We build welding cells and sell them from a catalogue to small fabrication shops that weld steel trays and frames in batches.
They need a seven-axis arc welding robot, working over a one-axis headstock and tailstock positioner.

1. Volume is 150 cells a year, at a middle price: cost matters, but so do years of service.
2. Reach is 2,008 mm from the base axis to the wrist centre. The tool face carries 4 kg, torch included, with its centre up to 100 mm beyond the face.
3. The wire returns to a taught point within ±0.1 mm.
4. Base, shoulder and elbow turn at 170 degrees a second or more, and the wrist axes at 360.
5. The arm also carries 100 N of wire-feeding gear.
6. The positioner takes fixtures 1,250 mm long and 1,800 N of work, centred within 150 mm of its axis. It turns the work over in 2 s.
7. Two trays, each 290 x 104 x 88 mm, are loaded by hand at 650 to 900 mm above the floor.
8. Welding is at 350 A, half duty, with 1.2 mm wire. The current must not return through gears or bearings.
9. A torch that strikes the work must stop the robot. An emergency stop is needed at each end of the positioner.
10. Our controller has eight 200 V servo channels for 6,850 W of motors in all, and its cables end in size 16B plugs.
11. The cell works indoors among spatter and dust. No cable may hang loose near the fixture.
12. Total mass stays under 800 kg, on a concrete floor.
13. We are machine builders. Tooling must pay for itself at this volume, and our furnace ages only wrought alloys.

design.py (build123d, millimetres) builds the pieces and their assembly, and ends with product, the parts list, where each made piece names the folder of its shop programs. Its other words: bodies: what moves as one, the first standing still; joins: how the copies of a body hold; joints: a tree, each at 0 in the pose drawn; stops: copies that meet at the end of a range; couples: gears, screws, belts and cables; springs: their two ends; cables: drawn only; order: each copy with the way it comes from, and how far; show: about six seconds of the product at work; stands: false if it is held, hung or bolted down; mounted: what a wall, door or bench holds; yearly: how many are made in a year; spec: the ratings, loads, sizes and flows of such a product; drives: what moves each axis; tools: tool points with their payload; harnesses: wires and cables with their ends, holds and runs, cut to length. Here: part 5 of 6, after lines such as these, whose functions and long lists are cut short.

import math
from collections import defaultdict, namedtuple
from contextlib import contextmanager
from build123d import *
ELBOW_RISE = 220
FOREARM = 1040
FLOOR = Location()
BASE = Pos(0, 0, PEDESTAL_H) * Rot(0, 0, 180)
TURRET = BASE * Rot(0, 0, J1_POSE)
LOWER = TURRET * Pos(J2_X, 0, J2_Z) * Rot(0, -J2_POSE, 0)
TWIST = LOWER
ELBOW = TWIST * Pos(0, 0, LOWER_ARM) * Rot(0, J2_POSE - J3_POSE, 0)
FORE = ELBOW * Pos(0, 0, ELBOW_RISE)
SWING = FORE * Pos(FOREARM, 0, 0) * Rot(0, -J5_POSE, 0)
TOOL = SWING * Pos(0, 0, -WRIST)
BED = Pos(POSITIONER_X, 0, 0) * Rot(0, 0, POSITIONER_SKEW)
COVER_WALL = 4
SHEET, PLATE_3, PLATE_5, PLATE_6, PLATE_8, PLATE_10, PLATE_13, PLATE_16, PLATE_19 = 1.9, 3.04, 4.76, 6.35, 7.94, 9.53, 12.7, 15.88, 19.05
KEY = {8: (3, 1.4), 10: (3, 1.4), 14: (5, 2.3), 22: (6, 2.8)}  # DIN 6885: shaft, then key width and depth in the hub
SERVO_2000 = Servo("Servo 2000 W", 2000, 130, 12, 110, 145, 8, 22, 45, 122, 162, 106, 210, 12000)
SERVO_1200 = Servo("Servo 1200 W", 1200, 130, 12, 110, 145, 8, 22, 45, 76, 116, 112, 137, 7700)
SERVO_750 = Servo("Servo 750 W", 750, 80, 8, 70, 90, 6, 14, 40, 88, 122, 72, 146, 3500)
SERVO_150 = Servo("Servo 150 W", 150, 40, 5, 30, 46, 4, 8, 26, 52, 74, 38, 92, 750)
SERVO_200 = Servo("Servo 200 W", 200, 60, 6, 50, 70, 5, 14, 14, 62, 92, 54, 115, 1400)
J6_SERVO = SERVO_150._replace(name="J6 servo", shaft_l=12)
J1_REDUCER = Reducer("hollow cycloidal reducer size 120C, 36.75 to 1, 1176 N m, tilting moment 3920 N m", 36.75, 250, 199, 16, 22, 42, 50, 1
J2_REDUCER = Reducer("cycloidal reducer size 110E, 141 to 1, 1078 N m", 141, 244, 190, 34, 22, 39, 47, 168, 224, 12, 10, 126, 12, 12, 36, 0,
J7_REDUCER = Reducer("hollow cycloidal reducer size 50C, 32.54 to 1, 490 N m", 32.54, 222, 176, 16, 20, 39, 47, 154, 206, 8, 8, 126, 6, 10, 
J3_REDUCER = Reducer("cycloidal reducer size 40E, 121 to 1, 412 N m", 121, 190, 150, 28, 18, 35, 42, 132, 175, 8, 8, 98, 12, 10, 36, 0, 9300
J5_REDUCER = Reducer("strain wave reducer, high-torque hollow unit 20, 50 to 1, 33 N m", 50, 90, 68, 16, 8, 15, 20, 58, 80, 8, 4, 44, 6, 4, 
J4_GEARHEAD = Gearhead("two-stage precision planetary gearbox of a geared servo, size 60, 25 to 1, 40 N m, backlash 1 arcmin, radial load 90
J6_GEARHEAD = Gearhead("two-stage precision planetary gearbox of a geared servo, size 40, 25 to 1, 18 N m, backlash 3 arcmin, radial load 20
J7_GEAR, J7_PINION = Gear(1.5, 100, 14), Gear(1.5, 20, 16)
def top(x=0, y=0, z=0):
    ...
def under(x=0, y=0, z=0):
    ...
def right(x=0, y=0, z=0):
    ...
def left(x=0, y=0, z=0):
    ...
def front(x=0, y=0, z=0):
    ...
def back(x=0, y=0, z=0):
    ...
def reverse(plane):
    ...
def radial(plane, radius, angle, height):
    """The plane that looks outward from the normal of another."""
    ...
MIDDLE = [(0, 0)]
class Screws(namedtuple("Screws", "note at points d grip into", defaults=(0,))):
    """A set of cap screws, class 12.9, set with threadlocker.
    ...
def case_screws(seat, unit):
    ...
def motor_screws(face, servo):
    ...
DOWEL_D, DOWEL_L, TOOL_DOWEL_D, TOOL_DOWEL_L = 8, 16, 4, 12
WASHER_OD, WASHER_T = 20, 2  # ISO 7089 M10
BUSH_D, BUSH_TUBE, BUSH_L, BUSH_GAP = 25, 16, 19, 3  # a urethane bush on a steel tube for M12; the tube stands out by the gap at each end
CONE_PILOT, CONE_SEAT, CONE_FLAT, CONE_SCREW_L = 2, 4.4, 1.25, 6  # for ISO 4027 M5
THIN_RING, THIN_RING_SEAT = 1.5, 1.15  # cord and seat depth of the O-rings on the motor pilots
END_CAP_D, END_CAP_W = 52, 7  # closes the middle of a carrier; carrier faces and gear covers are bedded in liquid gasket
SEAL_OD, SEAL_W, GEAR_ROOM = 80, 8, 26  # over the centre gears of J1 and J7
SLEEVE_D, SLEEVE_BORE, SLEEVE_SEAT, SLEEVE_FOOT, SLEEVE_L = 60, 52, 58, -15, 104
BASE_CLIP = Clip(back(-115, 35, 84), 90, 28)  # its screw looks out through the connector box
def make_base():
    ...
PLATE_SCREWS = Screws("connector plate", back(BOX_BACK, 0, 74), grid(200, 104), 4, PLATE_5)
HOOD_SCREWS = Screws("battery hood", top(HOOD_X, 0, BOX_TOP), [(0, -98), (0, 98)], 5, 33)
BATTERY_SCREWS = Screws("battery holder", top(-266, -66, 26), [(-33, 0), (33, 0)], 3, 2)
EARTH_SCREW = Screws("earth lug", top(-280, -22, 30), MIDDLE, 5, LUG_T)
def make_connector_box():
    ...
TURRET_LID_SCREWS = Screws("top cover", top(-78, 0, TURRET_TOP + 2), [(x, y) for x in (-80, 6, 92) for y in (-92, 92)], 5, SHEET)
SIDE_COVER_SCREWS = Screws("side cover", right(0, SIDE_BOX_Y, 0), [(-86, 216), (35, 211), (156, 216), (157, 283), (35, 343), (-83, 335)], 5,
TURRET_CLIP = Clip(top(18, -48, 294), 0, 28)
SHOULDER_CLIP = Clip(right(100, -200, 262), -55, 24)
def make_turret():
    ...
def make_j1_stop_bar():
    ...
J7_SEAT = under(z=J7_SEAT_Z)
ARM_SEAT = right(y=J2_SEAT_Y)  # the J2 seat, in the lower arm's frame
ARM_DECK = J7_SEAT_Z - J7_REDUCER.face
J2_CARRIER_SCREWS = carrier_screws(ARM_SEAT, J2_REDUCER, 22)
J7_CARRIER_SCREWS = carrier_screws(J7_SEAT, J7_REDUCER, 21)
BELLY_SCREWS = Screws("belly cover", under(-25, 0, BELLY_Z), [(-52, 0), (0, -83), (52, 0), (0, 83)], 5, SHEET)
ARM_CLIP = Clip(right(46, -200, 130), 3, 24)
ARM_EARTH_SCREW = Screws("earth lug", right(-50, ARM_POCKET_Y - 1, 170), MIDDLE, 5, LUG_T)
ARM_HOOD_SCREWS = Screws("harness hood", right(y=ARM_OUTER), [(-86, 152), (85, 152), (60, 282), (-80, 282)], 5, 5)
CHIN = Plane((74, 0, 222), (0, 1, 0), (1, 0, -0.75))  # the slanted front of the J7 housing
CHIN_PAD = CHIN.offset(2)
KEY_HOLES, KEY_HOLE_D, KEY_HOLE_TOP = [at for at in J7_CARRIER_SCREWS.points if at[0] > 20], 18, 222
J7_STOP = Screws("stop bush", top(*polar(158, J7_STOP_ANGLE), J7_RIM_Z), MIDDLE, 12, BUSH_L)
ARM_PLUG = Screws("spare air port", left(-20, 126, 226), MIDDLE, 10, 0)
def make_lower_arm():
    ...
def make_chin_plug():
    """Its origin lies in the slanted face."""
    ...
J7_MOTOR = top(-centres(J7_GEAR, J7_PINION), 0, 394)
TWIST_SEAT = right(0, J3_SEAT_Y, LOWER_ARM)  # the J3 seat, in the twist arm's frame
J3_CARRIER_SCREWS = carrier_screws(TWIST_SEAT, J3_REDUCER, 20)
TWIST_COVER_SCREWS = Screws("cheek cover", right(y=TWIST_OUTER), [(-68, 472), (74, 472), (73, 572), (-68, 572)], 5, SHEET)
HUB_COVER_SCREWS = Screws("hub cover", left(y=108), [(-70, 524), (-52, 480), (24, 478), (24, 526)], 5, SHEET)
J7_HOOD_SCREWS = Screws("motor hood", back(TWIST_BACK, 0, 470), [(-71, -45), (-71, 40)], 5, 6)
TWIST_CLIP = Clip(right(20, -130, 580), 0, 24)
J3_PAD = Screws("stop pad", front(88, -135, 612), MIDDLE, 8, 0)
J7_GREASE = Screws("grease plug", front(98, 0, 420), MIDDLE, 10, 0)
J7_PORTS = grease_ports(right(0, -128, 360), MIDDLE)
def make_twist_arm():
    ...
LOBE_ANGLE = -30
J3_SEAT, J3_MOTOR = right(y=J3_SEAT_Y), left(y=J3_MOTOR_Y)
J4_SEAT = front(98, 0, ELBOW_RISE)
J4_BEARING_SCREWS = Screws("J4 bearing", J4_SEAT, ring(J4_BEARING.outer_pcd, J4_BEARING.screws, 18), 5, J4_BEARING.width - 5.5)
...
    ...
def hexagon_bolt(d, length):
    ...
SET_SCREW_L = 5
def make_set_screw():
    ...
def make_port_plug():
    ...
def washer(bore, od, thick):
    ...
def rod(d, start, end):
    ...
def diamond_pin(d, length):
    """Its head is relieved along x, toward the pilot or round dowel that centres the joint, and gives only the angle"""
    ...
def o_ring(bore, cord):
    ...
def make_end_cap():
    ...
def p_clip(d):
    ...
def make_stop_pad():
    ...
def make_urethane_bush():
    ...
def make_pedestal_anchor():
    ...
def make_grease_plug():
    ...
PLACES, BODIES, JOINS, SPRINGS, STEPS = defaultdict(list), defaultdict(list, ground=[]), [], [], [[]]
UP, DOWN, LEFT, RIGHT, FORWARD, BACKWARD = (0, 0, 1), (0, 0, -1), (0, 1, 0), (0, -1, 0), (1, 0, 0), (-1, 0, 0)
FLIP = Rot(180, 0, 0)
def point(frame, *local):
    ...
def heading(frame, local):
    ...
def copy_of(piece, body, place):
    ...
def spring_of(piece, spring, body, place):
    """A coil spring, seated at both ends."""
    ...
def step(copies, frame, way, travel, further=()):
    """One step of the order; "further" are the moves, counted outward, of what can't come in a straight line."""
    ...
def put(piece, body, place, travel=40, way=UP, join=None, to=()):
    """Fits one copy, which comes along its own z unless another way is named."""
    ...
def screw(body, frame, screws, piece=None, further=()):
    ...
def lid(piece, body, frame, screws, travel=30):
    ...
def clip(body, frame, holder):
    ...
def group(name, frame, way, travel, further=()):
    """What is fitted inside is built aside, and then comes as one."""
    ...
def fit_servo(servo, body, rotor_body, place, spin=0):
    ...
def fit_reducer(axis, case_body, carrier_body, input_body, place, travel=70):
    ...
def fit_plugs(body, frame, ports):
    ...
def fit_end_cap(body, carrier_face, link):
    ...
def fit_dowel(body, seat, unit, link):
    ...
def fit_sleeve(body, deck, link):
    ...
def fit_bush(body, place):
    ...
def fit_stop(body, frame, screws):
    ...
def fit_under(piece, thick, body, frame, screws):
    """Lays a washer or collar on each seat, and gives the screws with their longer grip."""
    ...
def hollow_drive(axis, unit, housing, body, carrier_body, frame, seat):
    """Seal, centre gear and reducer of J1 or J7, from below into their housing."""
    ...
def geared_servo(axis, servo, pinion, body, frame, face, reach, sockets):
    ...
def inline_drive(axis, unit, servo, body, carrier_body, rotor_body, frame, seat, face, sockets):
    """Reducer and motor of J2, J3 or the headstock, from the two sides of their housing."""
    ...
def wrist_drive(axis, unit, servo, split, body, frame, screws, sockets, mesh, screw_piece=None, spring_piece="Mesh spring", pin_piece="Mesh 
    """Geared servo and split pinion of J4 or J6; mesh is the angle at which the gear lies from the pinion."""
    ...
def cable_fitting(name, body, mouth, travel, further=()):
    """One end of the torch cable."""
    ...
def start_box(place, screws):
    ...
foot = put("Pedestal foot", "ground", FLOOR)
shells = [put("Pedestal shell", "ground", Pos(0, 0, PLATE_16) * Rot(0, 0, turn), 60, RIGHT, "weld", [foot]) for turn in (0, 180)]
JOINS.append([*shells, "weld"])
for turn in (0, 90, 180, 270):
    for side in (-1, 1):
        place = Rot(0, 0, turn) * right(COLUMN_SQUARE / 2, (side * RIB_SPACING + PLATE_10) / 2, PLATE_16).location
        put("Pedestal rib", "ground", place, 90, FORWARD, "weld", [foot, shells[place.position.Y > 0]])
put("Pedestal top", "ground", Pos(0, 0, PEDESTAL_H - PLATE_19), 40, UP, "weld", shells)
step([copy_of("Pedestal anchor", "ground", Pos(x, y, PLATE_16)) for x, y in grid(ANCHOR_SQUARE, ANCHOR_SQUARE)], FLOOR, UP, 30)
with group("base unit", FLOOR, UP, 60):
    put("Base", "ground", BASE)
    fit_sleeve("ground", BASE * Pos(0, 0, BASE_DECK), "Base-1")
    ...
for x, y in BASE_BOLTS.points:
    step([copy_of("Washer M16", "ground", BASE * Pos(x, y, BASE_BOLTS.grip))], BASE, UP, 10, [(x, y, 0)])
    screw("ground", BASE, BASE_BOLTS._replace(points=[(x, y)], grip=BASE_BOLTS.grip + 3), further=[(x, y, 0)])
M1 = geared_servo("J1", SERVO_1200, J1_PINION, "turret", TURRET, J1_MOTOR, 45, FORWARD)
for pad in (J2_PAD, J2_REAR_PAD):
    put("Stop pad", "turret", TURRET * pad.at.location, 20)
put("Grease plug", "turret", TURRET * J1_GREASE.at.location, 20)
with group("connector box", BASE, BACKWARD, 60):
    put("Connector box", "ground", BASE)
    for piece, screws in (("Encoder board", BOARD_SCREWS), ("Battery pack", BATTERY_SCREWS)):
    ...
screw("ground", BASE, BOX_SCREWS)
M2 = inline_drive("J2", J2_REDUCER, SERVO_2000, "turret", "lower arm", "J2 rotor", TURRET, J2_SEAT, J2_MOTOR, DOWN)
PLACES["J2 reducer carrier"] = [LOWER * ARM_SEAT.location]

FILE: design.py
# J7
with group("lower arm unit", LOWER, RIGHT, 420):
    put("Lower arm", "lower arm", LOWER)
    fit_sleeve("lower arm", LOWER * Pos(0, 0, ARM_DECK), "Lower arm-1")
    fit_stop("lower arm", LOWER, J7_STOP)
    put("Grease plug", "lower arm", LOWER * ARM_PLUG.at.location, 20)
    fit_end_cap("lower arm", LOWER * J2_CARRIER_SCREWS.at.location, "Lower arm-1")
    fit_dowel("lower arm", LOWER * ARM_SEAT.location, J2_REDUCER, "Lower arm-1")
    fit_dowel("lower arm", LOWER * J7_SEAT.location, J7_REDUCER, "Lower arm-1")
    with group("twist arm unit", LOWER, UP, 130):
        put("Twist arm", "twist arm", TWIST)
        fit_plugs("twist arm", TWIST, J7_PORTS)
        fit_end_cap("twist arm", TWIST * J3_CARRIER_SCREWS.at.location, "Twist arm-1")
        hollow_drive("J7", J7_REDUCER, "Twist arm-1", "twist arm", "lower arm", TWIST, J7_SEAT)
        fit_dowel("twist arm", TWIST * TWIST_SEAT.location, J3_REDUCER, "Twist arm-1")
    screw("lower arm", LOWER, J7_CARRIER_SCREWS, further=[(0, 0, 90)])  # straight up through the belly and the chin
    for x, y in KEY_HOLES:  # set in silicone sealant
        face = CHIN_PAD if y > 0 else CHIN
        put("Chin plug", "lower arm", LOWER * Pos(face.intersect(Axis((x, y, 0), UP))), 45, DOWN, "glue", ["Lower arm-1"])
screw("lower arm", LOWER, J2_CARRIER_SCREWS)
ARM_EARTH, = screw("lower arm", LOWER, ARM_EARTH_SCREW)
M7 = geared_servo("J7", SERVO_750, J7_PINION, "twist arm", TWIST, J7_MOTOR, 42, RIGHT)
put("Stop pad", "twist arm", TWIST * J3_PAD.at.location, 20)
put("Grease plug", "twist arm", TWIST * J7_GREASE.at.location, 20)

# J3 and J4
with group("elbow unit", ELBOW, LEFT, 260):
    put("Elbow housing", "elbow", ELBOW)
    fit_plugs("elbow", ELBOW, J3_PORTS)
    M3 = inline_drive("J3", J3_REDUCER, SERVO_1200, "elbow", "twist arm", "J3 rotor", ELBOW, J3_SEAT, J3_MOTOR, BACKWARD)
    PLACES["J3 reducer carrier"] = [TWIST * TWIST_SEAT.location]
    for pad in (ELBOW_PAD, ELBOW_REAR_PAD):
        put("Stop pad", "elbow", ELBOW * pad.at.location, 20)
screw("twist arm", TWIST, fit_under("Washer M10", WASHER_T, "twist arm", TWIST, J3_CARRIER_SCREWS))
M4, J4_SHOULDER = wrist_drive("J4", J4_GEARHEAD, SERVO_200, J4_SPLIT, "elbow", ELBOW, J4_GEARHEAD_SCREWS, UP, LOBE_ANGLE + 180, spring_piece="J4 mesh spring", pin_piece="J4 mesh pin")
put("Large washer M6", "J4 pinion", J4_SHOULDER * Pos(0, 0, J4_SPLIT.hub_end))
screw("J4 pinion", J4_SHOULDER, Screws("pinion", top(z=J4_GEARHEAD.keyed_l), MIDDLE, J4_GEARHEAD.end_screw, J4_SPLIT.hub_end + END_WASHER_T - J4_GEARHEAD.keyed_l))
step([copy_of(f"J4 bearing {side} ring", body, ELBOW * J4_SEAT.location) for side, body in (("outer", "elbow"), ("inner", "forearm"))], ELBOW, FORWARD, 60)
screw("elbow", ELBOW, J4_BEARING_SCREWS)
put("J4 gear", "forearm", FORE * front(J4_GEAR_X).location)
J4_COVER = ELBOW * J4_COVER_SCREWS.at.location
with group("J4 cover", ELBOW, FORWARD, 40):
    put("J4 gear cover", "elbow", J4_COVER)
    put("J4 seal", "elbow", J4_COVER * Pos(0, 0, J4_SEAL_W) * FLIP, 30, UP, "press", ["J4 gear cover-1"])
    put("Grease plug", "elbow", J4_COVER * J4_GREASE.at.location, 20)
    fit_plugs("elbow", J4_COVER, J4_VENT)
    put("Stop pin", "elbow", J4_COVER * Pos(*J4_STOP, PLATE_16 - J4_STOP_DEPTH), 20, UP, "press", ["J4 gear cover-1"])
screw("elbow", ELBOW, J4_COVER_SCREWS)
put("Forearm tube", "forearm", FORE, 30, FORWARD)
screw("forearm", FORE, TUBE_SCREWS)
with group("guide", FORE, FORWARD, 290):  # the fork shuts it in
    put("Guide flange", "forearm", FORE, join="glue", to=["Forearm tube-1"])
    put("Torch guide", "forearm", FORE, 280, tuple(GUIDE_MOUTH.z_dir), "glue", ["Guide flange-1"])

# J5
for piece, at in zip(("Dowel", "Diamond pin"), FORK_DOWELS):
    put(piece, "forearm", FORE * back(TUBE_END + DOWEL_L / 2, *at).location, 20, DOWN, "press", ["Forearm tube-1"])
put("Wrist fork", "forearm", FORE, 120, FORWARD)
for at in FORK_SCREWS.points:
    screw("forearm", FORE, FORK_SCREWS._replace(points=[at]), further=[(*at, 0)])
fit_reducer("J5", "forearm", "swing body", "J5 input", FORE * J5_SEAT.location)
PLACES["J5 reducer carrier"] = [SWING * SWING_SEAT.location]
screw("forearm", FORE, case_screws(J5_SEAT, J5_REDUCER))
J5_PLATE = FORE * J5_PLATE_SCREWS.at.location
BELT = J5_PLATE * Rot(0, 0, BELT_SLOPE) * Pos(0, 0, CHEEK_FLOOR - PULLEY_Y)  # x runs from the motor to the wrist
with group("J5 motor", FORE, RIGHT, 140):
    M5 = fit_servo(SERVO_150, "forearm", "J5 rotor", FORE * Plane(J5_MOTOR.origin, FORWARD, RIGHT).location, 90 + BELT_SLOPE - math.degrees(BELT_LEAN) - 180 / MOTOR_PULLEY)
    put("J5 motor plate", "forearm", J5_PLATE)
    screw("forearm", FORE, motor_screws(J5_MOTOR, SERVO_150)._replace(into=PLATE_5))
screw("forearm", FORE, J5_PLATE_SCREWS)
for piece, body, x, count, bore, along in (("Motor pulley", "J5 rotor", 0, MOTOR_PULLEY, SERVO_150.shaft, 0), ("Wrist pulley", "J5 input", BELT_SPAN, WRIST_PULLEY, J5_REDUCER.shaft, BELT_SPAN * math.cos(BELT_LEAN))):
    place = BELT * Pos(x) * Rot(0, 0, 90 - math.degrees(BELT_LEAN) + (along / BELT_PITCH % 1 - 0.5) * 360 / count)
    with group(piece.lower(), place, UP, 30):
        put(piece, body, place)
        put("Set screw", body, place * back(0.01 + SHAFT_FLAT * (bore not in KEY) - bore / 2 - SET_SCREW_L, 0, PULLEY_HUB_L / 2).location, 8)
PLACES["J5 reducer input"] = [PLACES["Wrist pulley"][0] * Pos(0, 0, PULLEY_Y - CHEEK_INNER) * FLIP]
STEPS[-1].append({"put": [copy_of("Timing belt", "forearm", BELT * Pos(0, 0, 9.35))], "in_place": "wound"})

# J6
with group("swing unit", SWING, LEFT, 220):
    put("Swing body", "swing body", SWING)
    put("J5 liner", "swing body", SWING * right(y=-45).location, 30, UP, "press", ["Swing body-1"])
    M6, J6_SHOULDER = wrist_drive("J6", J6_GEARHEAD, J6_SERVO, J6_SPLIT, "swing body", SWING, J6_GEARHEAD_SCREWS, RIGHT, 0, "Low screw M4")
    rings = [copy_of(f"Pinion bearing {side} ring", body, J6_SHOULDER * Pos(0, 0, J6_SPLIT.hub_end)) for side, body in (("inner", "J6 pinion"), ("outer", "swing body"))]
    JOINS.append([step(rings, J6_SHOULDER, UP, 20)[0], "J6 pinion-1", "press"])  # warmed, and shrunk on
    step([copy_of(f"J6 bearing {side} ring", body, SWING * J6_SEAT.location * Rot(0, 0, turn)) for side, body, turn in (("outer", "swing body", 0), ("inner", "tool", FLANGE_TURN))], SWING, DOWN, 50)
    screw("swing body", SWING, J6_BEARING_SCREWS)
    put("Tool flange", "tool", TOOL, 40, DOWN)
    screw("tool", TOOL, FLANGE_SCREWS)
    for piece, at in zip(("Tool dowel", "Small diamond pin"), J6_COVER_DOWELS):
        put(piece, "swing body", SWING * Pos(*at, J6_BOTTOM - TOOL_DOWEL_L / 2) * Rot(0, 0, 90), 20, DOWN, "press", ["Swing body-1"])
    with group("J6 cover", SWING, DOWN, 30):
        put("J6 gear cover", "swing body", SWING * J6_COVER_SCREWS.at.location)
        put("J6 seal", "swing body", SWING * Pos(0, 0, J6_BOTTOM - J6_SEAL_W), 20, UP, "press", ["J6 gear cover-1"])
    screw("swing body", SWING, J6_COVER_SCREWS)
screw("swing body", SWING, J5_CARRIER_SCREWS)

# torch
put("Tool dowel", "tool", TOOL * Pos(TOOL_PCD / 2, 0, -TOOL_DOWEL_L / 2), 20, DOWN, "press", ["Tool flange-1"])
put("Torch mount", "tool", TOOL, 20, DOWN)
screw("tool", TOOL, TOOL_SCREWS)
with group("torch body", TOOL, DOWN, 30):
    put("Torch body", "tool", TOOL)
    put("Tool dowel", "tool", TOOL * Pos(*BODY_DOWEL, -MOUNT_T - TOOL_DOWEL_L / 2), 20, UP, "press", ["Torch body-1"])
    SWITCH = TOOL * SWITCH_SCREWS.at.location
    step([copy_of("Sensor switch", "tool", SWITCH)], SWITCH, UP, 5, [(8, 8, 0), (0, 0, 55)])
    screw("tool", TOOL, SWITCH_SCREWS)
screw("tool", TOOL, BODY_SCREWS)
with group("trip ring", TOOL, DOWN, 70):
    put("Collet insulator", "tool", TOOL)
    step([spring_of("Trip spring", TRIP_SPRING, "tool", TOOL * Pos(*at, TRIP_POCKET)) for at in TRIP_SPRINGS], TOOL, UP, 20)
with group("shock sensor", TOOL, DOWN, 45):
    put("Sensor cap", "tool", TOOL)
    with group("collet", TOOL, UP, 145):
        put("Neck collet", "tool", TOOL)
        for angle in SEAT_ANGLES:
            put("Seat pin", "tool", TOOL * radial(top(), SEAT_PIN_R - SEAT_PIN_L, angle, SEAT_Z).location, 15, UP, "press", ["Neck collet-1"])
    put("Sensor spring", "tool", TOOL * Pos(0, 0, CAP_LEDGE - SENSOR_SPRING.fitted), 130, DOWN)
    put("Spring nut", "tool", TOOL * Pos(0, 0, CAP_LEDGE - SENSOR_SPRING.fitted - SPRING_NUT_H), 90, DOWN)  # set with threadlocker
CONE_SET = Pos(0, 0, CONE_SCREW_L - (CONE_SEAT - CONE_FLAT) / 2)
for at in CAP_SCREWS:
    put("Cone screw", "tool", TOOL * at.location * CONE_SET, 10)
put("Sensor boot", "tool", TOOL, 90, DOWN, "press", ["Sensor cap-1"])
put("Neck clamp", "tool", TOOL * Pos(0, 0, COLLET_END), 15, DOWN, "clamp", ["Neck collet-1"])
with group("swan neck", TOOL, DOWN, 190):
    with group("conductor", TOOL, UP, 0):
        put("Torch neck", "tool", TOOL)
        put("Power pin", "tool", TOOL, 20, UP, "solder", ["Torch neck-1"])  # silver brazed with a flame
    # both tubes are still straight; they are bent once the insulator is in
    put("Neck bush", "tool", TOOL, 320, DOWN, "glue", ["Torch neck-1"])
    STEPS[-1].append({"put": [copy_of("Neck sleeving", "tool", TOOL)], "along": "Torch neck-1"})
    put("Neck jacket", "tool", TOOL, 310, DOWN, "press", ["Neck bush-1"])
    put("Neck insulator", "tool", TOOL * NECK_END, 40, UP, "press", ["Neck jacket-1"])
    JOINS.append(["Neck insulator-1", "Torch neck-1", "glue"])
    put("Tip holder", "tool", TOOL * NECK_END, 20)
put("Cone screw", "tool", TOOL * NECK_SCREW.location * CONE_SET, 10)
STEPS[-1].append({"put": [copy_of("Wire liner", "tool", TOOL)], "in_place": "threaded"})
TORCH_NIPPLE = cable_fitting("torch fitting", "tool", TOOL * Pos(0, 0, PIN_TOP), 160)
put("Contact tip", "tool", TOOL * NECK_END, 20)
step([copy_of(piece, "tool", TOOL * NECK_END) for piece in ("Nozzle insulator", "Gas nozzle")], TOOL * NECK_END, UP, 90)
JOINS.append(["Gas nozzle-1", "Nozzle insulator-1", "crimp"])  # swaged by the nozzle's maker

# feeder
SHELF = ELBOW * BRACKET.location
FEEDER = SHELF * BRACKET_TOP.location
lid("Feeder bracket", "elbow", ELBOW, BRACKET_SCREWS)
put("Wire feeder", "elbow", FEEDER)
screw("elbow", SHELF, FEEDER_SCREWS)
put("Gas valve", "elbow", FEEDER)
screw("elbow", SHELF, VALVE_SCREWS)
FEEDER_NIPPLE = cable_fitting("feeder fitting", "elbow", FEEDER * FEED_OUTLET.location, 15, [(0, 150, 0)])
put("Feeder boot", "elbow", FEEDER * FEED_OUTLET.location, 75, UP, "press", ["Wire feeder-1"])  # it comes on the cable

# The harnesses are drawn through the open links. Then the clips are closed round them; the base's is reached through the connector box.
CLIPS = {name: clip(body, frame, holder) for name, body, frame, holder in (
    ("base", "ground", BASE, BASE_CLIP), ("turret", "turret", TURRET, TURRET_CLIP), ("shoulder", "turret", TURRET, SHOULDER_CLIP), ("arm", "lower arm", LOWER, ARM_CLIP),
    ("twist", "twist arm", TWIST, TWIST_CLIP), ("elbow", "elbow", ELBOW, ELBOW_CLIP), ("shelf", "elbow", SHELF, BRACKET_CLIP), ("coil", "elbow", SHELF, HOSE_CLIP),
    ("fork", "forearm", FORE, FORK_CLIP), ("cheek", "forearm", FORE, J5_LEAD_CLIP), ("wrist", "forearm", FORE, WRIST_CLIP), ("swing", "swing body", SWING, SWING_CLIP))}
PANEL = BASE * PLATE_SCREWS.at.location
with group("connector panel", PANEL, UP, 40):
    put("Connector plate", "ground", PANEL)
    for u in SOCKET_U:
        put("Panel socket", "ground", PANEL * Pos(u, 0, PLATE_5))
    screw("ground", PANEL, SOCKET_SCREWS)
    for piece, at in (("Welding socket", WELD_SOCKET_AT), ("Gas inlet", GAS_INLET_AT)):
        put(piece, "ground", PANEL * Pos(*at, PLATE_5))
        put(piece + " nut", "ground", PANEL * Pos(*at, 0) * FLIP)
screw("ground", BASE, PLATE_SCREWS)

# covers, once the harness is in
lid("Torch lid", "tool", TOOL, TORCH_LID_SCREWS)
put("Lid plug", "tool", TOOL * TORCH_LID_SCREWS.at.location, 10, UP, "snap", ["Torch lid-1"])
put("Valve box", "elbow", FEEDER, 80)
screw("elbow", SHELF, VALVE_BOX_SCREWS)
put("Socket cap", "elbow", FEEDER * SPARE_SOCKET.location, 12)
put("Belt cover", "forearm", FORE, 40, RIGHT)
screw("forearm", FORE, BELT_COVER_SCREWS)

for piece, body, frame, screws in (
        ("Swing cover", "swing body", SWING, SWING_COVER_SCREWS), ("J6 motor hood", "swing body", SWING, J6_HOOD_SCREWS), ("Elbow side cover", "elbow", ELBOW, ELBOW_COVER_SCREWS),
        ("J7 motor hood", "twist arm", TWIST, J7_HOOD_SCREWS), ("Hub cover", "twist arm", TWIST, HUB_COVER_SCREWS), ("Cheek cover", "twist arm", TWIST, TWIST_COVER_SCREWS),
        ("Belly cover", "lower arm", LOWER, BELLY_SCREWS), ("Harness hood", "lower arm", LOWER, ARM_HOOD_SCREWS), ("Turret side cover", "turret", TURRET, SIDE_COVER_SCREWS)):
    lid(piece, body, frame, screws, 110 if piece.endswith("motor hood") else 30)
with group("turret lid", TURRET, UP, 30):
    top_cover = put("Turret top cover", "turret", TURRET * TURRET_LID_SCREWS.at.location)
    put("Edge guard", "turret", TURRET * TURRET_LID_SCREWS.at.location, 50, FORWARD, "clamp", [top_cover])
screw("turret", TURRET, TURRET_LID_SCREWS)
put("Battery hood", "ground", BASE * HOOD_SCREWS.at.location)
screw("ground", BASE, HOOD_SCREWS, further=[(0, 0, 30), (-150, 0, 0)])

# positioner frame; all welds are MIG fillets
feet = [put(piece, "ground", BED * Pos(0, y)) for piece, y in (("Frame foot", 1088), ("Middle foot", MID_FOOT_Y), ("Frame foot", -868))]
rails = [put("Frame rail", "ground", BED * left(x, RAIL_START, PLATE_13 + RAIL.high / 2).location, 40, LEFT, "weld", feet) for x in (-RAIL_X, RAIL_X)]
for rail, place in zip(rails, PLACES["Frame rail"]):
    for end in (FLIP, Pos(0, 0, RAIL_L)):
        put("Rail cap", "ground", place * end, 20, UP, "weld", [rail])
for y in (HEAD_Y, TAIL_Y):
    members = [put("Cross member", "ground", BED * front(-CROSS_L / 2, y + side * (DECK_LONG - RAIL.wide) / 2, PLATE_13 + RAIL.high / 2).location, 120, LEFT, "weld", rails) for side in (-1, 1)]
    deck = put("Deck plate", "ground", BED * Pos(0, y, DECK_Z), 40, UP, "weld", rails + members)
    post = put("Frame post", "ground", BED * Pos(0, y, DECK_Z + PLATE_8), 40, UP, "weld", [deck])
    put("Post cap", "ground", BED * Pos(0, y, CAP_TOP - PLATE_16), 40, UP, "weld", [post])
    step([copy_of("Shim pack", "ground", BED * Pos(u, y + v, CAP_TOP) * Rot(0, 0, 180 * (v > 0))) for u, v in STOCK_BOLTS], FLOOR, UP, 10)
step([copy_of("Frame anchor", "ground", BED * Pos(x, y, PLATE_13)) for y in (1088, MID_FOOT_Y, -868) for x in (-ANCHOR_X, ANCHOR_X)], FLOOR, UP, 30)

# headstock
REAR_COVER = HEADSTOCK * REAR_COVER_SCREWS.at.location
RETURN_BOX = HEADSTOCK * RETURN_BOX_SCREWS.at.location
HEAD_PLATE = HEADSTOCK * HEAD_SEAT.offset(HEAD_PLATE_Z).location
with group("headstock", FLOOR, UP, 60):
    put("Headstock housing", "ground", HEADSTOCK)
    fit_plugs("ground", HEADSTOCK, HEAD_PORTS)
    HEAD_EARTH, = screw("ground", HEADSTOCK, HEAD_EARTH_SCREW)
    put("Return terminal", "ground", RETURN_BOX)
    step([copy_of("Welding socket nut", "ground", RETURN_BOX * Pos(0, 0, -HEAD_WALL) * FLIP)], HEADSTOCK, BACKWARD, 60, [(0, 200, 0)])
    M8 = inline_drive("J3", J3_REDUCER, SERVO_1200, "ground", "table", "table rotor", HEADSTOCK, HEAD_SEAT, HEAD_MOTOR, FORWARD)
    lid("Front plate", "ground", HEADSTOCK, FRONT_PLATE_SCREWS)
    FRONT_PLATE = HEADSTOCK * HEAD_SEAT.location
    brush_places = [FRONT_PLATE * Rot(0, 0, angle) * Pos(BRUSH_R, 0, PLATE_13) for angle in BRUSH_ANGLES]
    step([copy_of("Brush holder", "ground", place) for place in brush_places], FRONT_PLATE, UP, 40)
    screw("ground", FRONT_PLATE, BRUSH_SCREWS)
    put("Faceplate insulator", "table", HEADSTOCK * HEAD_PLATE_SCREWS.at.location)
    with group("faceplate", HEAD_PLATE, UP, 40):
        put("Head faceplate", "table", HEAD_PLATE)
        lid("Collector ring", "table", HEAD_PLATE, RING_SCREWS)
        put("End cap", "table", HEAD_PLATE * Pos(0, 0, HEAD_WEB - END_CAP_W), 30, UP, "press", ["Head faceplate-1"])
    sleeved = fit_under("Bolt sleeve", BOLT_COLLAR_T, "table", HEADSTOCK, HEAD_PLATE_SCREWS)
    screw("table", HEADSTOCK, fit_under("Washer M10", WASHER_T, "table", HEADSTOCK, sleeved))
    step([copy_of("Return brush", "ground", place) for place in brush_places], FRONT_PLATE, DOWN, HEAD_LONG + 40)
    lid("Index plate", "ground", HEADSTOCK, INDEX_SCREWS)
    lid("Brush cover", "ground", HEADSTOCK, BRUSH_COVER_SCREWS)
    step([copy_of("Eye bolt", "ground", HEADSTOCK * EYE_BOLTS.at.location * Pos(*at)) for at in EYE_BOLTS.points], FLOOR, UP, 40)
    HEAD_BOX = HEADSTOCK * HEAD_BOX_SCREWS.at.location
    start_box(HEAD_BOX, TAIL_BOX_SCREWS)
    with group("return box", RETURN_BOX, UP, 50):
        put("Return box", "ground", RETURN_BOX)
        put("Grommet", "ground", RETURN_BOX * right(GROMMET_X, COVER_WALL - 42, GROMMET_Z).location, 40, RIGHT)
    screw("ground", HEADSTOCK, RETURN_BOX_SCREWS)
screw("ground", HEADSTOCK, HEAD_BOLTS)
with group("rear panel", REAR_COVER, UP, 40):
    put("Rear cover", "ground", REAR_COVER)
    lid("Panel socket", "ground", REAR_COVER, HEAD_SOCKET_SCREWS)
screw("ground", HEADSTOCK, REAR_COVER_SCREWS)

# tailstock
SPINDLE = TAILSTOCK * left().location
TAIL_PLATE = SPINDLE * Pos(0, 0, SPINDLE_FACE)
with group("tailstock", FLOOR, UP, 60):
    foot = put("Tailstock foot", "ground", BED * Pos(0, TAIL_Y, STOCK_FOOT))
    column = put("Tailstock column", "ground", TAILSTOCK, 40, UP, "weld", [foot])
    for turn in (0, 180, 270):
        put("Tailstock gusset", "ground", TAILSTOCK * Rot(0, 0, turn) * right(COLUMN.wide / 2, PLATE_10 / 2, TAIL_FOOT_Z).location, 90, FORWARD, "weld", [foot, column])
    put("Tailstock cap", "ground", TAILSTOCK * Pos(0, 0, TAIL_TOP), 30, UP, "weld", [column])
    for face in reversed(COLUMN_FACES):
        put("Cartridge pad", "ground", TAILSTOCK * face.location)
        put("Bearing cartridge", "ground", TAILSTOCK * face.offset(PLATE_5).location)
        screw("ground", TAILSTOCK, CARTRIDGE_SCREWS._replace(at=face, grip=CARTRIDGE_SCREWS.grip + PLATE_5, into=COLUMN.wall))
        place = TAILSTOCK * face.offset(PLATE_5 + CARTRIDGE_T - TAIL_BEARING_W).location
        outer, inner = step([copy_of("Spindle bearing outer ring", "ground", place), copy_of("Spindle bearing inner ring", "table", place)], place, UP, 40)
        JOINS.append([outer, f"Bearing cartridge-{outer[-1]}", "press"])
    put("Tailstock spindle", "table", SPINDLE, 260, UP, "press", ["Spindle bearing inner ring-1"])
    put("Lock nut", "table", SPINDLE * Pos(0, 0, -BEARING_SPAN) * FLIP)
    put("Tail faceplate", "table", TAIL_PLATE)
    screw("table", TAIL_PLATE, TAIL_PLATE_SCREWS)
    TAIL_BOX = TAILSTOCK * Pos(0, 0, TAIL_TOP) * TAIL_BOX_SCREWS.at.location
    start_box(TAIL_BOX, TAIL_BOX_SCREWS)
TAIL_BOLTS = Screws("tailstock foot", top(0, TAIL_Y, CAP_TOP - PLATE_16), STOCK_BOLTS, 16, 2 * PLATE_16 + SHIM_T + 3, 18)
step([copy_of("Washer M16", "ground", BED * Pos(x, TAIL_Y + y, STOCK_FOOT + PLATE_16)) for x, y in STOCK_BOLTS], FLOOR, UP, 20)
screw("ground", BED, TAIL_BOLTS)
step([copy_of("Nut M16", "ground", BED * TAIL_BOLTS.at.location * Pos(*at) * FLIP) for at in STOCK_BOLTS], FLOOR, DOWN, 40)

# fixture; all welds are MIG fillets
with group("fixture", FLOOR, UP, 320):
    beam = put("Fixture beam", "table", BED * left(0, TAIL_FACE + PLATE_13, TABLE_TOP - PLATE_10 - BEAM.high / 2).location)
    put("Head disc", "table", HEAD_PLATE * Pos(0, 0, HEAD_PLATE_T + PLATE_13) * Rot(0, 180, 0), 30, UP, "weld", [beam])
    put("Tail disc", "table", TAIL_PLATE * Pos(0, 0, TAIL_PLATE_T + BUSH_GAP), 30, DOWN, "weld", [beam])
    table = put("Fixture table", "table", BED * Pos(0, 0, TABLE_TOP - PLATE_10), 30, UP, "weld", [beam])
    for x, y, turn in STOPS:
        put("Fixture stop", "table", BED * Pos(x, y, TABLE_TOP) * Rot(0, 0, turn) * right().location, 30, LEFT, "weld", [table])
    for y in TRAY_Y:
        stop = BED * back(TRAY_X + TRAY_L / 2 + PLATE_8 + PLATE_13, y, TABLE_TOP).location
        put("Tray stop", "table", stop, 30, LEFT, "weld", [table])
        put("Contact pad", "table", stop * CONTACT_SCREWS.at.location * FLIP)
        screw("table", stop, CONTACT_SCREWS)
    for x, y in TRAY_PINS:
        put("Stop pin", "table", BED * Pos(x, y, TABLE_TOP - PLATE_10), 20, UP, "press", [table])
for at in FIXTURE_DOWELS:
    put("Pull dowel", "table", HEAD_PLATE * Pos(*at, HEAD_PLATE_T - DOWEL_L / 2), 25, UP, "press", ["Head faceplate-1"])
for at in TAIL_FIXTURE_BOLTS.points:
    JOINS.append([fit_bush("table", TAIL_PLATE * Pos(*at, TAIL_PLATE_T)), "Tail disc-1", "press"])
for plate, bolts in ((HEAD_PLATE, HEAD_FIXTURE_BOLTS), (TAIL_PLATE, TAIL_FIXTURE_BOLTS)):
    for at in bolts.points:
        screw("table", plate, bolts._replace(points=[at], into=FIXTURE_BOLT_L - bolts.grip), "Fixture bolt", [(2 * at[0], 2 * at[1], 0)])
for y in TOGGLE_Y:
    lid("Toggle clamp", "table", BED * Pos(TOGGLE_X, y, TABLE_TOP), TOGGLE_SCREWS, 120)
for y in TRAY_Y:
    put("Work tray", "table", BED * Pos(TRAY_X, y, TABLE_TOP), 120, UP, "rests", [table])

# ---------------------------------------------------------------- wiring
# The servo amplifiers, brake outputs, safety relay and welding supply stand in the controller's cabinet; the cables end at the panel sockets.
#   200 V three-phase, one amplifier a motor: power socket to J1 and J3 (7 A), J2 (11 A), J7 (4.4 A), J4 (1.5 A), J5 and J6 (1.2 A); headstock socket to its motor (7 A)
#   24 V brake outputs, 0.3 to 0.9 A each: the same sockets, pins 5 and 6 of each motor's power plug
#   5 V, 0.6 A, and seven serial pairs: signal socket to the encoder board, then one cable of screened twisted pairs an encoder; pin 6 is the screen's drain wire
#   3.6 V backup: battery pack to the encoder board, pin 5 of the arm's encoder cables; the controller watches the cell, and its own battery backs the headstock's encoder
#   24 V feeder motor (2.5 A) and gas valve (0.2 A): power socket to the elbow
#   24 V shock sensor loop, which stops the robot when it opens: power socket, feeder, torch cable, switch, and back
#   welding current, 350 A at 50 % duty (247 A without end): base, feeder, torch cable, power pin, neck, tip;
#     back by tray, contact pad, stop, table, beam, head disc, faceplate, collector ring, brushes and return terminal
#   shield gas, 20 l a minute: base, valve, feeder, torch cable, power pin, neck, nozzle
#   protective earth: from each power socket to a screw of its own in the housing, and a core to every motor and to the lower arm; the breakers and fuses are in the cabinet
#   24 V stop (two channels, which drop the amplifiers' contactors), start and hold: one cable from each start box
ENDS, HOLDS, RUNS, WIRES, LEADS = {}, {}, [], [], []
WELD_AMPS, WELD_LEADS = 247, 12
ENCODER_CORES = (("+5V", "red", 0.08), ("GND", "black", 0.08), ("{}_SDP", "blue", 0.02), ("{}_SDN", "white", 0.02), ("VBACK", "orange", 0.001), ("SCREEN", "grey", 0))
MOTOR_CORES = (("U", "red"), ("V", "white"), ("W", "black"), ("PE", "green-yellow"), ("BK+", "yellow"), ("BK-", "blue"))


def end(on, by, frame, plane, **more):
    place = frame * plane.location
    return {"on": on, "by": by, "at": point(place, 0, 0, 0), "out": heading(place, UP), "row": heading(place, FORWARD), **more}


def lug(on, d, frame, face, out):
    return {"on": on, "by": f"ring M{d}", "at": point(frame, *face.origin), "out": heading(frame, out), "row": heading(frame, face.z_dir)}


def panel_end(plate, number, frame, u, v):
    return end(plate, "heavy-duty", frame, under(u, v, PLATE_5 - 12), drawn=f"Panel socket-{number}", amps=16)


def breakout(frame, at, along):
    return {"at": point(frame, *at), "along": heading(frame, Vector(along).normalized())}


def way(frame, *points):
    return [point(frame, *at) for at in points]


def held(*names):
    return {name: {**CLIPS[name], "after": CLIPS[name]["by"]} for name in names}


def motor_ends(axis, motor):
    (power, power_plug), (signal, signal_plug) = servo_sockets(motor.servo)
    return {f"{axis} motor": end(motor.encoder if motor.servo == J6_SERVO else motor.stator, power_plug, motor.place, power, keyed="labelled with its axis"),
            f"{axis} encoder": end(motor.stator if motor.servo.square >= 80 else motor.encoder, signal_plug, motor.place, signal, keyed="labelled with its axis")}


def encoder_cable(axis, start, skip=0):
    section, d = (0.08, 3.5) if axis in WRIST_PLUGS else (0.14, 4)
    return {"kind": f"3x2x{section} screened twisted pair robot cable", "d": d, "from": start, "to": f"{axis} encoder",
            "cores": [[net.format(axis), str(pin + skip), str(pin), colour, load] for pin, (net, colour, load) in enumerate(ENCODER_CORES, 1)]}


def motor_wires(axis, socket, first_pin, gauge, amps, brake_amps):
    return [[f"{axis}_{net}", f"{socket}.{first_pin + k}", f"{axis} motor.{k + 1}", f"{gauge if k < 4 else 'AWG24'} flex {colour}", (amps, amps, amps, 0, brake_amps, brake_amps)[k]]
            for k, (net, colour) in enumerate(MOTOR_CORES)]


# The arm's harness ends in plugs under the belt cover. The J5 motor comes with leads. The J6 motor has sockets, and a link with plugs at both ends passes the J5 liner.
# That link is of loose, fine-stranded wires, which bear 2400 degrees of twist a metre or more (J5 asks 1570); its data wires are twisted as a pair
INLINE_PLUGS = (("motor", "Micro-Fit 2x3"), ("encoder", "PicoBlade 6"))
WRIST_PLUGS = {axis: [back(812, CHEEK_FLOOR - 5, z) for z in heights] for axis, heights in (("J5", (-10, 2)), ("J6", (16, 28)))}
J6_ENCODER_WIRES = [[net.format("J6"), f"encoder plug.{pin}", f"J6 encoder.{pin}", f"AWG28 PTFE flex {colour}", load] for pin, (net, colour, load) in enumerate(ENCODER_CORES, 1)]


def wrist_leads(axis, motor, holds, runs, wires=(), cables=()):
    plugs = {f"{kind} plug": end("Wrist fork-1", plug, FORE, reverse(at), mates=f"Arm.{axis} {kind}", keyed="labelled with its axis") for (kind, plug), at in zip(INLINE_PLUGS, WRIST_PLUGS[axis])}
    return {"name": f"{axis} leads", "after": WIRED_AFTER, "ends": {**plugs, **motor_ends(axis, motor)}, "holds": holds, "runs": runs,
            "wires": [*motor_wires(axis, "motor plug", 1, "AWG22 PTFE", 1.2, 0.3), *wires], "cables": list(cables)}


WIRED_AFTER = "@feeder fitting"
SIGNAL_END, ENDS["power"] = [panel_end("Connector plate-1", k + 1, PANEL, u, 0) for k, u in enumerate(SOCKET_U)]
ENDS["weld in"] = end("Welding socket-1", "mould", PANEL, under(*WELD_SOCKET_AT, PLATE_5 - 18))
ENDS["gas in"] = end("Gas inlet-1", "fitting", PANEL, under(*GAS_INLET_AT, PLATE_5 - 18))
ENDS["feeder"] = end("Wire feeder-1", "M12 4", FEEDER, FEEDER_SOCKET)
ENDS["weld out"] = end("Wire feeder-1", "mould", FEEDER, front(-74, 0, 30))
ENDS["valve"] = end("Gas valve-1", "M8 3", FEEDER, VALVE_SOCKET)
ENDS["gas out"] = end("Gas valve-1", "fitting", FEEDER, front(-270, *VALVE_IN))
ENDS["earth"] = lug(BASE_EARTH, 5, BASE, EARTH_SCREW.at, FORWARD)
for k, (axis, motor, gauge, amps, brake_amps) in enumerate((
        ("J1", M1, "AWG16", 7, 0.9), ("J2", M2, "2.5 mm2 PTFE", 11, 0.9), ("J3", M3, "AWG16", 7, 0.9), ("J4", M4, "AWG22", 1.5, 0.3),
        ("J5", M5, "AWG22", 1.2, 0.3), ("J6", M6, "AWG22", 1.2, 0.3), ("J7", M7, "AWG18", 4.4, 0.4))):
    ENDS.update(motor_ends(axis, motor), **{f"{axis} header": {"board": "Encoder board-1", "ref": axis, "keyed": "numbered, and cut to length"}})
    WIRES += motor_wires(axis, "power", 6 * k + 1, gauge, amps, brake_amps)
    LEADS.append(encoder_cable(axis, f"{axis} header"))
for axis, places in WRIST_PLUGS.items():
    for (kind, plug), at in zip(INLINE_PLUGS, places):
        ENDS[f"{axis} {kind}"] = end("Wrist fork-1", plug, FORE, at, mates=f"{axis} leads.{kind} plug", keyed="labelled with its axis")
for name in ("J4 motor", "J4 encoder"):  # sealed, angled plugs
    ENDS[name].update(exit=heading(ELBOW, RIGHT), row=heading(ELBOW, FORWARD))
ENDS["arm earth"] = lug(ARM_EARTH, 5, LOWER, ARM_EARTH_SCREW.at, FORWARD)

WIRES += [["FEED+", "power.43", "feeder.1", "AWG20 flex red", 2.5], ["FEED-", "power.44", "feeder.2", "AWG20 flex black", 2.5],
          ["GAS+", "power.45", "valve.1", "AWG24 flex red", 0.2], ["GAS-", "power.46", "valve.3", "AWG24 flex black", 0.2],
          *[["WELD", f"weld in.{pin}", f"weld out.{pin}", "6 mm2 PTFE flex black", WELD_AMPS / WELD_LEADS] for pin in range(1, WELD_LEADS + 1)],
          ["PE", "power.47", "earth.1", "2.5 mm2 flex green-yellow"], ["PE", "power.48", "arm earth.1", "2.5 mm2 PTFE flex green-yellow"],
          ["SHOCK_IN", "power.49", "feeder.3", "AWG26 flex brown", 0.02], ["SHOCK_OUT", "power.50", "feeder.4", "AWG26 flex white", 0.02]]
LEADS.append({"kind": "PU hose 6x4 blue", "d": 6, "from": "gas in", "to": "gas out"})

HOLDS.update(held("base", "turret", "shoulder", "arm", "twist", "elbow", "shelf", "coil", "fork"),
             box=breakout(BASE, (-196, -14, 66), FORWARD), cavity=breakout(ELBOW, (55, -88, 204), LEFT),
             knob={"tie": "Wire feeder-1", **breakout(FEEDER, (-121, 14.5, 119.2), FORWARD)})
RUNS += [[name, 130, "box"] for name in ("power", "weld in", "gas in")]
RUNS += [[f"{axis} header", length, "box"] for axis, length in zip(ENCODER_HEADERS, (130, 115, 125, 110, 120, 100, 115))]
RUNS += [
    ["earth", 85, "box"],
    ["box", 95, "base"],
    # J1 winds and unwinds one turn of the harness round its axis
    {"via": ["base", 980, *way(BASE, (-90, 105, 45), (0, 135, 35), (95, 95, 30), (130, 0, 30), (95, -85, 30), (20, -100, 32), (-15, -50, 50), (0, 0, 105), (0, 0, 225)),
             *way(TURRET, (-2, -6, 280)), "turret"], "cover": "sleeve"},
    {"via": ["turret", 220, *way(TURRET, (20, -125, 296), (45, -185, 270)), "shoulder"], "cover": "ties"},
    {"via": ["shoulder", 600, *way(TURRET, (200, -215, 350), (305, -215, 470), (285, -215, 600), (190, -215, 665)), "arm"], "cover": "sleeve"},
    {"via": ["arm", 715, *way(LOWER, (10, -180, 222), (0, -90, 232), (0, -20, 232), (0, 0, 285), (0, 0, 392)), *way(TWIST, (10, -40, 460), (4, -125, 510)), "twist"], "cover": "sleeve"},
    ["arm", 130, *way(LOWER, (15, -195, 170)), "arm earth"],
    {"via": ["twist", 515, *way(TWIST, (-20, -145, 690), (-30, -145, 790)), *way(ELBOW, (40, -143, 90)), "elbow"], "cover": "sleeve"},
    ["elbow", 85, "cavity"],
    {"via": ["turret", 325, *way(TURRET, (30, -80, 310), (68, -40, 310), (55, 50, 310), (5, 86, 308)), "J1 motor"], "cover": "ties"},
    ["turret", 320, *way(TURRET, (28, -80, 320), (60, -40, 332), (45, 50, 338), (0, 86, 338)), "J1 encoder"],
    {"via": ["turret", 355, *way(TURRET, (22, -76, 325), (42, -35, 338), (22, 25, 350), (20, 42, 380), (45, 75, 425)), "J2 motor"], "cover": "sleeve"},
    ["turret", 385, *way(TURRET, (-2, -78, 335), (8, -40, 352), (16, 35, 352), (20, 56, 380), (55, 120, 425)), "J2 encoder"],
    {"via": ["twist", 215, *way(TWIST, (-8, -105, 505), (-15, -55, 476)), "J7 motor"], "cover": "ties"},
    ["twist", 240, *way(TWIST, (-8, -105, 525), (-15, -58, 506)), "J7 encoder"],
    # every wire that leaves the elbow's open back is sleeved
    {"via": ["cavity", 130, *way(ELBOW, (15, -50, 178)), "shelf"], "cover": "sleeve"},
    {"via": ["cavity", 180, *way(ELBOW, (20, -25, 185)), "weld out"], "cover": "sleeve"},
    {"via": ["cavity", 120, "feeder"], "cover": "sleeve"},
    ["cavity", 285, *way(ELBOW, (40, -10, 180), (-40, 50, 158)), "coil"],
    ["coil", 215, *way(ELBOW, (-185, 48, 205)), "knob"],
    ["knob", 355, *way(ELBOW, (-68, 42, 215), (-120, 42, 172)), "gas out"],
    {"via": ["shelf", 284, *way(ELBOW, (-45, 50, 160), (-190, 50, 175)), "valve"], "cover": "sleeve"},
    {"via": ["shelf", 205, *way(ELBOW, (-14, 50, 164), (-45, 80, 158), (-72, 108, 110)), "J3 motor"], "cover": "sleeve"},
    ["shelf", 245, *way(ELBOW, (-6, 52, 162), (-30, 105, 165), (-66, 142, 120)), "J3 encoder"],
    {"via": ["shelf", 135, *way(ELBOW, (-12, 40, 185)), "J4 motor"], "cover": "sleeve"},
    ["shelf", 140, *way(ELBOW, (-30, 45, 180)), "J4 encoder"],
    {"via": ["cavity", 792, *way(FORE, (95, -24, 0), (170, -26, 0), (350, -36, 0), (560, -31, 0), (617, -30, 0), (655, -50, 0), (688, -95, 10)), "fork"], "cover": "sleeve"},
    *[["fork", 85, f"{axis} {kind}"] for axis in WRIST_PLUGS for kind, plug in INLINE_PLUGS]]
BOARD_NETS = [(net, colour, 7 * load) for net, colour, load in ENCODER_CORES[:2]] + [(net.format(axis), *rest) for axis in ENCODER_HEADERS for net, *rest in ENCODER_CORES[2:4]]
BOARD_NETS += [("SENSE", "orange", 0.001), ENCODER_CORES[5]]
BUTTON_CORES = (("+24V", "red"), ("START", "green"), ("HOLD", "yellow"), ("STOP1_IN", "white"), ("STOP1_OUT", "brown"), ("STOP2_IN", "grey"), ("STOP2_OUT", "blue"))


def start_box_lead(number, place, hangs, lands):
    """The lead hangs down at one (x, y) from its box, and lies on the floor at another."""
    down = place.position.Z
    return {"name": f"Start box {number}",
            "ends": {"box": end(f"Box gland-{number}", "lead", place, back(-96, 0, 28)), "floor": {"by": "open", "at": point(place, *lands, 8 - down), "out": heading(place, (Vector(hangs) - Vector(lands)).normalized())}},
            "runs": [["box", 1200, *way(place, (-140, 0, -15), (*hangs, -450), (*hangs, 130 - down)), "floor"]],
            "cables": [{"kind": "7x0.5 control cable", "d": 8, "from": "box", "to": "floor", "cores": [[net, str(k), str(k), colour, 0.05] for k, (net, colour) in enumerate(BUTTON_CORES, 1)]}]}


HARNESSES = [
    {"name": "Arm", "after": WIRED_AFTER, "ends": ENDS, "holds": HOLDS, "runs": RUNS, "wires": WIRES, "cables": LEADS},
    wrist_leads("J5", M5, held("cheek"), [
        ["motor plug", 120, *way(FORE, (845, -89, -30)), "cheek"], ["encoder plug", 145, *way(FORE, (850, -89, -22)), "cheek"],
        ["cheek", 125, *way(FORE, (745, -80, -60), (710, -45, -63)), "J5 motor"], ["cheek", 140, *way(FORE, (745, -80, -60), (712, -35, -63)), "J5 encoder"]],
        cables=[encoder_cable("J5", "encoder plug")]),
    wrist_leads("J6", M6, held("wrist", "swing"), [
        ["motor plug", 140, "wrist"], {"via": ["encoder plug", 145, "wrist"], "cover": "twisted"},
        ["wrist", 242, *way(FORE, (1015, -127, 6), (FOREARM, -108, 0), (FOREARM, -52, 0)), *way(SWING, (-16, -34, -8)), "swing"],
        ["swing", 45, "J6 motor"], {"via": ["swing", 57, "J6 encoder"], "cover": "twisted"}], wires=J6_ENCODER_WIRES),
    {"name": "Board link", "after": WIRED_AFTER, "ends": {"signal": SIGNAL_END, "board": {"board": "Encoder board-1", "ref": "J8"}},
     "runs": [{"via": ["signal", 105, "board"], "cover": "twisted"}],
     "wires": [[net, f"signal.{pin}", f"board.{pin}", f"AWG26 flex {colour}", load] for pin, (net, colour, load) in enumerate(BOARD_NETS, 1)]},
    {"name": "Battery", "after": WIRED_AFTER,
     "ends": {"pack": end("Battery pack-1", "lead", BASE * BATTERY_SCREWS.at.location, top(0, 6, 19)), "board": {"board": "Encoder board-1", "ref": "J9"}},
     "runs": [["pack", 95, "board"]], "wires": [["CELL", "pack.1", "board.1", "AWG26 red", 0.001], ["GND", "pack.2", "board.2", "AWG26 black", 0.001]]},
    # The torch's coaxial cable has 54 mm2 of bare copper round the gas tube, in which the wire's steel liner lies, and two cores for the shock sensor.
    # It is laid up for torsion on a slim tube: it bears 376 degrees each way, and J4 and J6 together ask 360.
    {"name": "Torch", "after": WIRED_AFTER,
     "ends": {"feeder": end("Wire feeder-1", "ferrule", FEEDER, FEED_OUTLET.offset(CRIMP_TOP), drawn=FEEDER_NIPPLE, fitted_in_place=True),
              "pin": end("Power pin-1", "ferrule", TOOL, top(z=PIN_TOP + CRIMP_TOP), drawn=TORCH_NIPPLE, fitted_in_place=True),
              "sensor": end("Wire feeder-1", "M8 3", FEEDER, front(-74, 13, 98)), "switch": end("Sensor switch-1", "JST XA 2", SWITCH, front(20, 0, SWITCH_SCREWS.grip / 2))},
     "holds": {"rear": breakout(ELBOW, (45, 0, ELBOW_RISE), FORWARD), "front": breakout(TOOL, (0, 0, -6), DOWN)},
     "runs": [{"via": ["feeder", 42, "rear"], "cover": "grey sleeve"}, ["sensor", 100, "rear"],
              {"via": ["rear", 1314, *way(FORE, (328, 0, 0), (580, 0, -16), (640, 0, -9), (695, 0, 21), (778, -10, 76), (886, -16, 116)), *way(SWING, (-78, -8, 36), (-22, 0, -61)), "front"], "cover": "grey sleeve"},
              {"via": ["front", 34, "pin"], "cover": "grey sleeve"}, ["front", 155, *way(TOOL, (-20, 0, -42), (-50, 0, -58), (-95, -10, -66)), "switch"]],
     "wires": [*[["WELD", f"feeder.{strand}", f"pin.{strand}", "6 mm2 PTFE flex black", WELD_AMPS / 9] for strand in range(1, 10)],
               ["SHOCK_IN", "sensor.1", "switch.1", "AWG26 PTFE flex brown", 0.02], ["SHOCK_OUT", "sensor.3", "switch.2", "AWG26 PTFE flex white", 0.02]],
     "cables": [{"kind": "PU hose 7x5 black with spiral liner", "d": 7, "from": "feeder", "to": "pin"}]},
    {"name": "Gas link", "after": WIRED_AFTER,
     "ends": {"valve": end("Gas valve-1", "fitting", FEEDER, front(-270, *VALVE_OUT)), "feeder": end("Wire feeder-1", "fitting", FEEDER, back(-174, *FEEDER_GAS))},
     "runs": [["valve", 103, *way(FEEDER, (-212, 27, 17)), "feeder"]], "cables": [{"kind": "PU hose 6x4 blue", "d": 6, "from": "valve", "to": "feeder"}]},
    {"name": "Headstock", "after": "Faceplate insulator-1",
     "ends": {"socket": panel_end("Rear cover-1", 3, REAR_COVER, *tuple(HEAD_SOCKET_SCREWS.at.origin)[:2]), **motor_ends("J8", M8), "earth": lug(HEAD_EARTH, 5, HEADSTOCK, HEAD_EARTH_SCREW.at, DOWN)},
     "runs": [["socket", 195, "J8 motor"], ["socket", 185, "J8 encoder"], ["socket", 290, "earth"]],
     "wires": [*motor_wires("J8", "socket", 1, "AWG16", 7, 0.9), ["PE", "socket.13", "earth.1", "2.5 mm2 flex green-yellow"]], "cables": [encoder_cable("J8", "socket", 6)]},
    {"name": "Welding return", "after": "Return brush-2",
     "ends": {"terminal": lug("Return terminal-1", 10, RETURN_BOX, under(z=-20), RIGHT),
              **{f"brush {k}": end(f"Return brush-{k}", "ferrule", HEADSTOCK, left(x, BRUSH_TAIL - PLATE_13, z)) for k, (x, z) in enumerate(BRUSHES, 1)}},
     "runs": [["terminal", 335, *way(HEADSTOCK, (100, 125, -150), (-10, 120, -140)), "brush 1"], ["terminal", 165, *way(HEADSTOCK, (95, 105, -120)), "brush 2"]],
     "wires": [["RETURN", f"brush {k}.1", "terminal.1", "25 mm2 silicone black", WELD_AMPS / 2] for k in (1, 2)]},
    start_box_lead(1, HEAD_BOX, (-130, 170), (-20, 330)), start_box_lead(2, TAIL_BOX, (-195, -80), (-390, -260))]
CABLES = [{"d": d, "finish": finish, "through": [
    ["elbow", point(FEEDER, -184, y, FEED_Z), heading(FEEDER, BACKWARD)], ["elbow", point(FEEDER, -300, y, FEED_Z), heading(FEEDER, BACKWARD)], ["ground", [930, 70 + y, 1270], [0, 0, -1]],
    ["ground", [620, 330 + y, 990 + rise], [-1, 0.3, 0]], ["ground", [345 - rise, 330 + y, 640], [0, 0, -1]], ["ground", [540, 600 + y, d / 2], [0.6, 0.8, 0]]]}
    for d, finish, y, rise in ((14, "black rubber", 0, 0), (9, "#2454c8 plastic", -12, 14))]
CABLES.append({"d": 40, "finish": "#8b8d9c rubber", "through": [
    *[["forearm", point(FORE, *at), heading(FORE, along)] for at, along in (
        ((650, 0, -5), (1, 0, 0.4)), ((695, 0, 21), (1, -0.03, 0.6)), ((765, -15, 53), (1, -0.1, 0.6)), ((900, -30, 105), (1, 0, 0.1)), ((1012, -18, 70), (1, 0.2, -1.6)))],
    ["swing body", point(SWING, 16, 0, -30), heading(SWING, DOWN)], ["swing body", point(SWING, 0, 0, J6_TOP), heading(SWING, DOWN)]]})


def copies(piece, shape):
    return [place * shape for place in PLACES[piece]]


if __name__ == "__main__":
    assembly = Compound(children=[
        *copies("Pedestal foot", make_pedestal_foot()),  # Pedestal foot
        *copies("Pedestal shell", make_pedestal_shell()),  # Pedestal shell
        *copies("Pedestal rib", make_pedestal_rib()),  # Pedestal rib
        *copies("Pedestal top", make_pedestal_top()),  # Pedestal top
        *copies("Pedestal anchor", make_pedestal_anchor()),  # Pedestal anchor
        *copies("Base", make_base()),  # Base
        *copies("Cable sleeve", make_cable_sleeve()),  # Cable sleeve
        *copies("Cable guard", make_cable_guard()),  # Cable guard
        *copies("Dowel", rod(DOWEL_D, 0, DOWEL_L)),  # Dowel
        *copies("Diamond pin", diamond_pin(DOWEL_D, DOWEL_L)),  # Diamond pin
        *copies("P-clip 28", p_clip(28)),  # P-clip 28
        *copies("Screw M6x12", cap_screw(6, 12)),  # Screw M6x12
        *copies("Turret", make_turret()),  # Turret
        *copies("J1 stop bar", make_j1_stop_bar()),  # J1 stop bar
        *copies("Screw M6x25", cap_screw(6, 25)),  # Screw M6x25
        *copies("Urethane bush", make_urethane_bush()),  # Urethane bush
        *copies("Bush tube", washer(12.2, BUSH_TUBE, BUSH_L)),  # Bush tube
        *copies("Port plug", make_port_plug()),  # Port plug
        *copies("Sleeve seal", lip_seal(SLEEVE_D, SEAL_OD, SEAL_W)),  # Sleeve seal
        *copies("J1 O-ring", o_ring(o_ring_bore(J1_REDUCER), O_RING)),  # J1 O-ring
        *copies("J1 reducer case", reducer_case(J1_REDUCER)),  # J1 reducer case
        *copies("J1 reducer carrier", reducer_carrier(J1_REDUCER)),  # J1 reducer carrier
        *copies("J1 reducer input", centre_shaft(J1_REDUCER)),  # J1 reducer input
        *copies("J1 centre gear", make_j1_centre_gear()),  # J1 centre gear
        *copies("Screw M5x25", cap_screw(5, 25)),  # Screw M5x25
        *copies("Screw M10x40", cap_screw(10, 40)),  # Screw M10x40
        *copies("Screw M12x40", cap_screw(12, 40)),  # Screw M12x40
        *copies("Washer M16", washer(17, 30, 3)),  # Washer M16
        *copies("Screw M16x50", cap_screw(16, 50)),  # Screw M16x50
        *copies("Servo 1200 W stator", servo_stator(SERVO_1200)),  # Servo 1200 W stator
        *copies("Servo 1200 W brake", servo_brake(SERVO_1200)),  # Servo 1200 W brake
        *copies("Servo 1200 W encoder", servo_encoder(SERVO_1200)),  # Servo 1200 W encoder
        *copies("Servo 1200 W rotor", servo_rotor(SERVO_1200)),  # Servo 1200 W rotor
        *copies("O-ring 110", o_ring(SERVO_1200.pilot, THIN_RING)),  # O-ring 110
        *copies("J1 pinion", make_j1_pinion()),  # J1 pinion
        *copies("Set screw", make_set_screw()),  # Set screw
        *copies("Screw M8x25", cap_screw(8, 25)),  # Screw M8x25
        *copies("P-clip 24", p_clip(24)),  # P-clip 24
        *copies("Stop pad", make_stop_pad()),  # Stop pad
        *copies("Grease plug", make_grease_plug()),  # Grease plug
        *copies("Connector box", make_connector_box()),  # Connector box
        *copies("Encoder board", make_encoder_board()),  # Encoder board
        *copies("Screw M3x6", cap_screw(3, 6)),  # Screw M3x6
        *copies("Battery pack", make_battery_pack()),  # Battery pack
        *copies("Screw M3x8", cap_screw(3, 8)),  # Screw M3x8
        *copies("Screw M5x8", cap_screw(5, 8)),  # Screw M5x8
        *copies("Earth bolt", hexagon_bolt(8, 12)),  # Earth bolt
        *copies("Screw M6x20", cap_screw(6, 20)),  # Screw M6x20
        *copies("Connector plate", make_connector_plate()),  # Connector plate

        *copies("Panel socket", make_panel_socket()),  # Panel socket
        *copies("Screw M4x10", cap_screw(4, 10)),  # Screw M4x10
        *copies("Welding socket", bulkhead(20, 32, 30, 13, blind=True)),  # Welding socket
        *copies("Welding socket nut", hexagon_nut(20, 26, 6)),  # Welding socket nut
        *copies("Gas inlet", bulkhead(14, 18, 16, 6)),  # Gas inlet
        *copies("Gas inlet nut", hexagon_nut(14, 17, 4)),  # Gas inlet nut
        *copies("Screw M4x12", cap_screw(4, 12)),  # Screw M4x12
        *copies("J2 O-ring", o_ring(o_ring_bore(J2_REDUCER), O_RING)),  # J2 O-ring
        *copies("J2 reducer case", reducer_case(J2_REDUCER)),  # J2 reducer case
        *copies("J2 reducer carrier", reducer_carrier(J2_REDUCER)),  # J2 reducer carrier
        *copies("J2 reducer input", input_gear(J2_REDUCER)),  # J2 reducer input
        *copies("Servo 2000 W stator", servo_stator(SERVO_2000)),  # Servo 2000 W stator
        *copies("Servo 2000 W brake", servo_brake(SERVO_2000)),  # Servo 2000 W brake
        *copies("Servo 2000 W encoder", servo_encoder(SERVO_2000)),  # Servo 2000 W encoder
        *copies("Servo 2000 W rotor", servo_rotor(SERVO_2000)),  # Servo 2000 W rotor
        *copies("Screw M6x30", cap_screw(6, 30)),  # Screw M6x30
        *copies("Lower arm", make_lower_arm()),  # Lower arm
        *copies("End cap", make_end_cap()),  # End cap
        *copies("Twist arm", make_twist_arm()),  # Twist arm
        *copies("J7 O-ring", o_ring(o_ring_bore(J7_REDUCER), O_RING)),  # J7 O-ring
        *copies("J7 reducer case", reducer_case(J7_REDUCER)),  # J7 reducer case
        *copies("J7 reducer carrier", reducer_carrier(J7_REDUCER)),  # J7 reducer carrier
        *copies("J7 reducer input", centre_shaft(J7_REDUCER)),  # J7 reducer input
        *copies("J7 centre gear", make_j7_centre_gear()),  # J7 centre gear
        *copies("Screw M8x35", cap_screw(8, 35)),  # Screw M8x35
        *copies("Screw M10x30", cap_screw(10, 30)),  # Screw M10x30
        *copies("Chin plug", make_chin_plug()),  # Chin plug
        *copies("Servo 750 W stator", servo_stator(SERVO_750)),  # Servo 750 W stator
        *copies("Servo 750 W brake", servo_brake(SERVO_750)),  # Servo 750 W brake
        *copies("Servo 750 W encoder", servo_encoder(SERVO_750)),  # Servo 750 W encoder
        *copies("Servo 750 W rotor", servo_rotor(SERVO_750)),  # Servo 750 W rotor
        *copies("O-ring 70", o_ring(SERVO_750.pilot, THIN_RING)),  # O-ring 70
        *copies("J7 pinion", make_j7_pinion()),  # J7 pinion
        *copies("Elbow housing", make_elbow_housing()),  # Elbow housing
        *copies("J3 O-ring", o_ring(o_ring_bore(J3_REDUCER), O_RING)),  # J3 O-ring
        *copies("J3 reducer case", reducer_case(J3_REDUCER)),  # J3 reducer case
        *copies("J3 reducer carrier", reducer_carrier(J3_REDUCER)),  # J3 reducer carrier
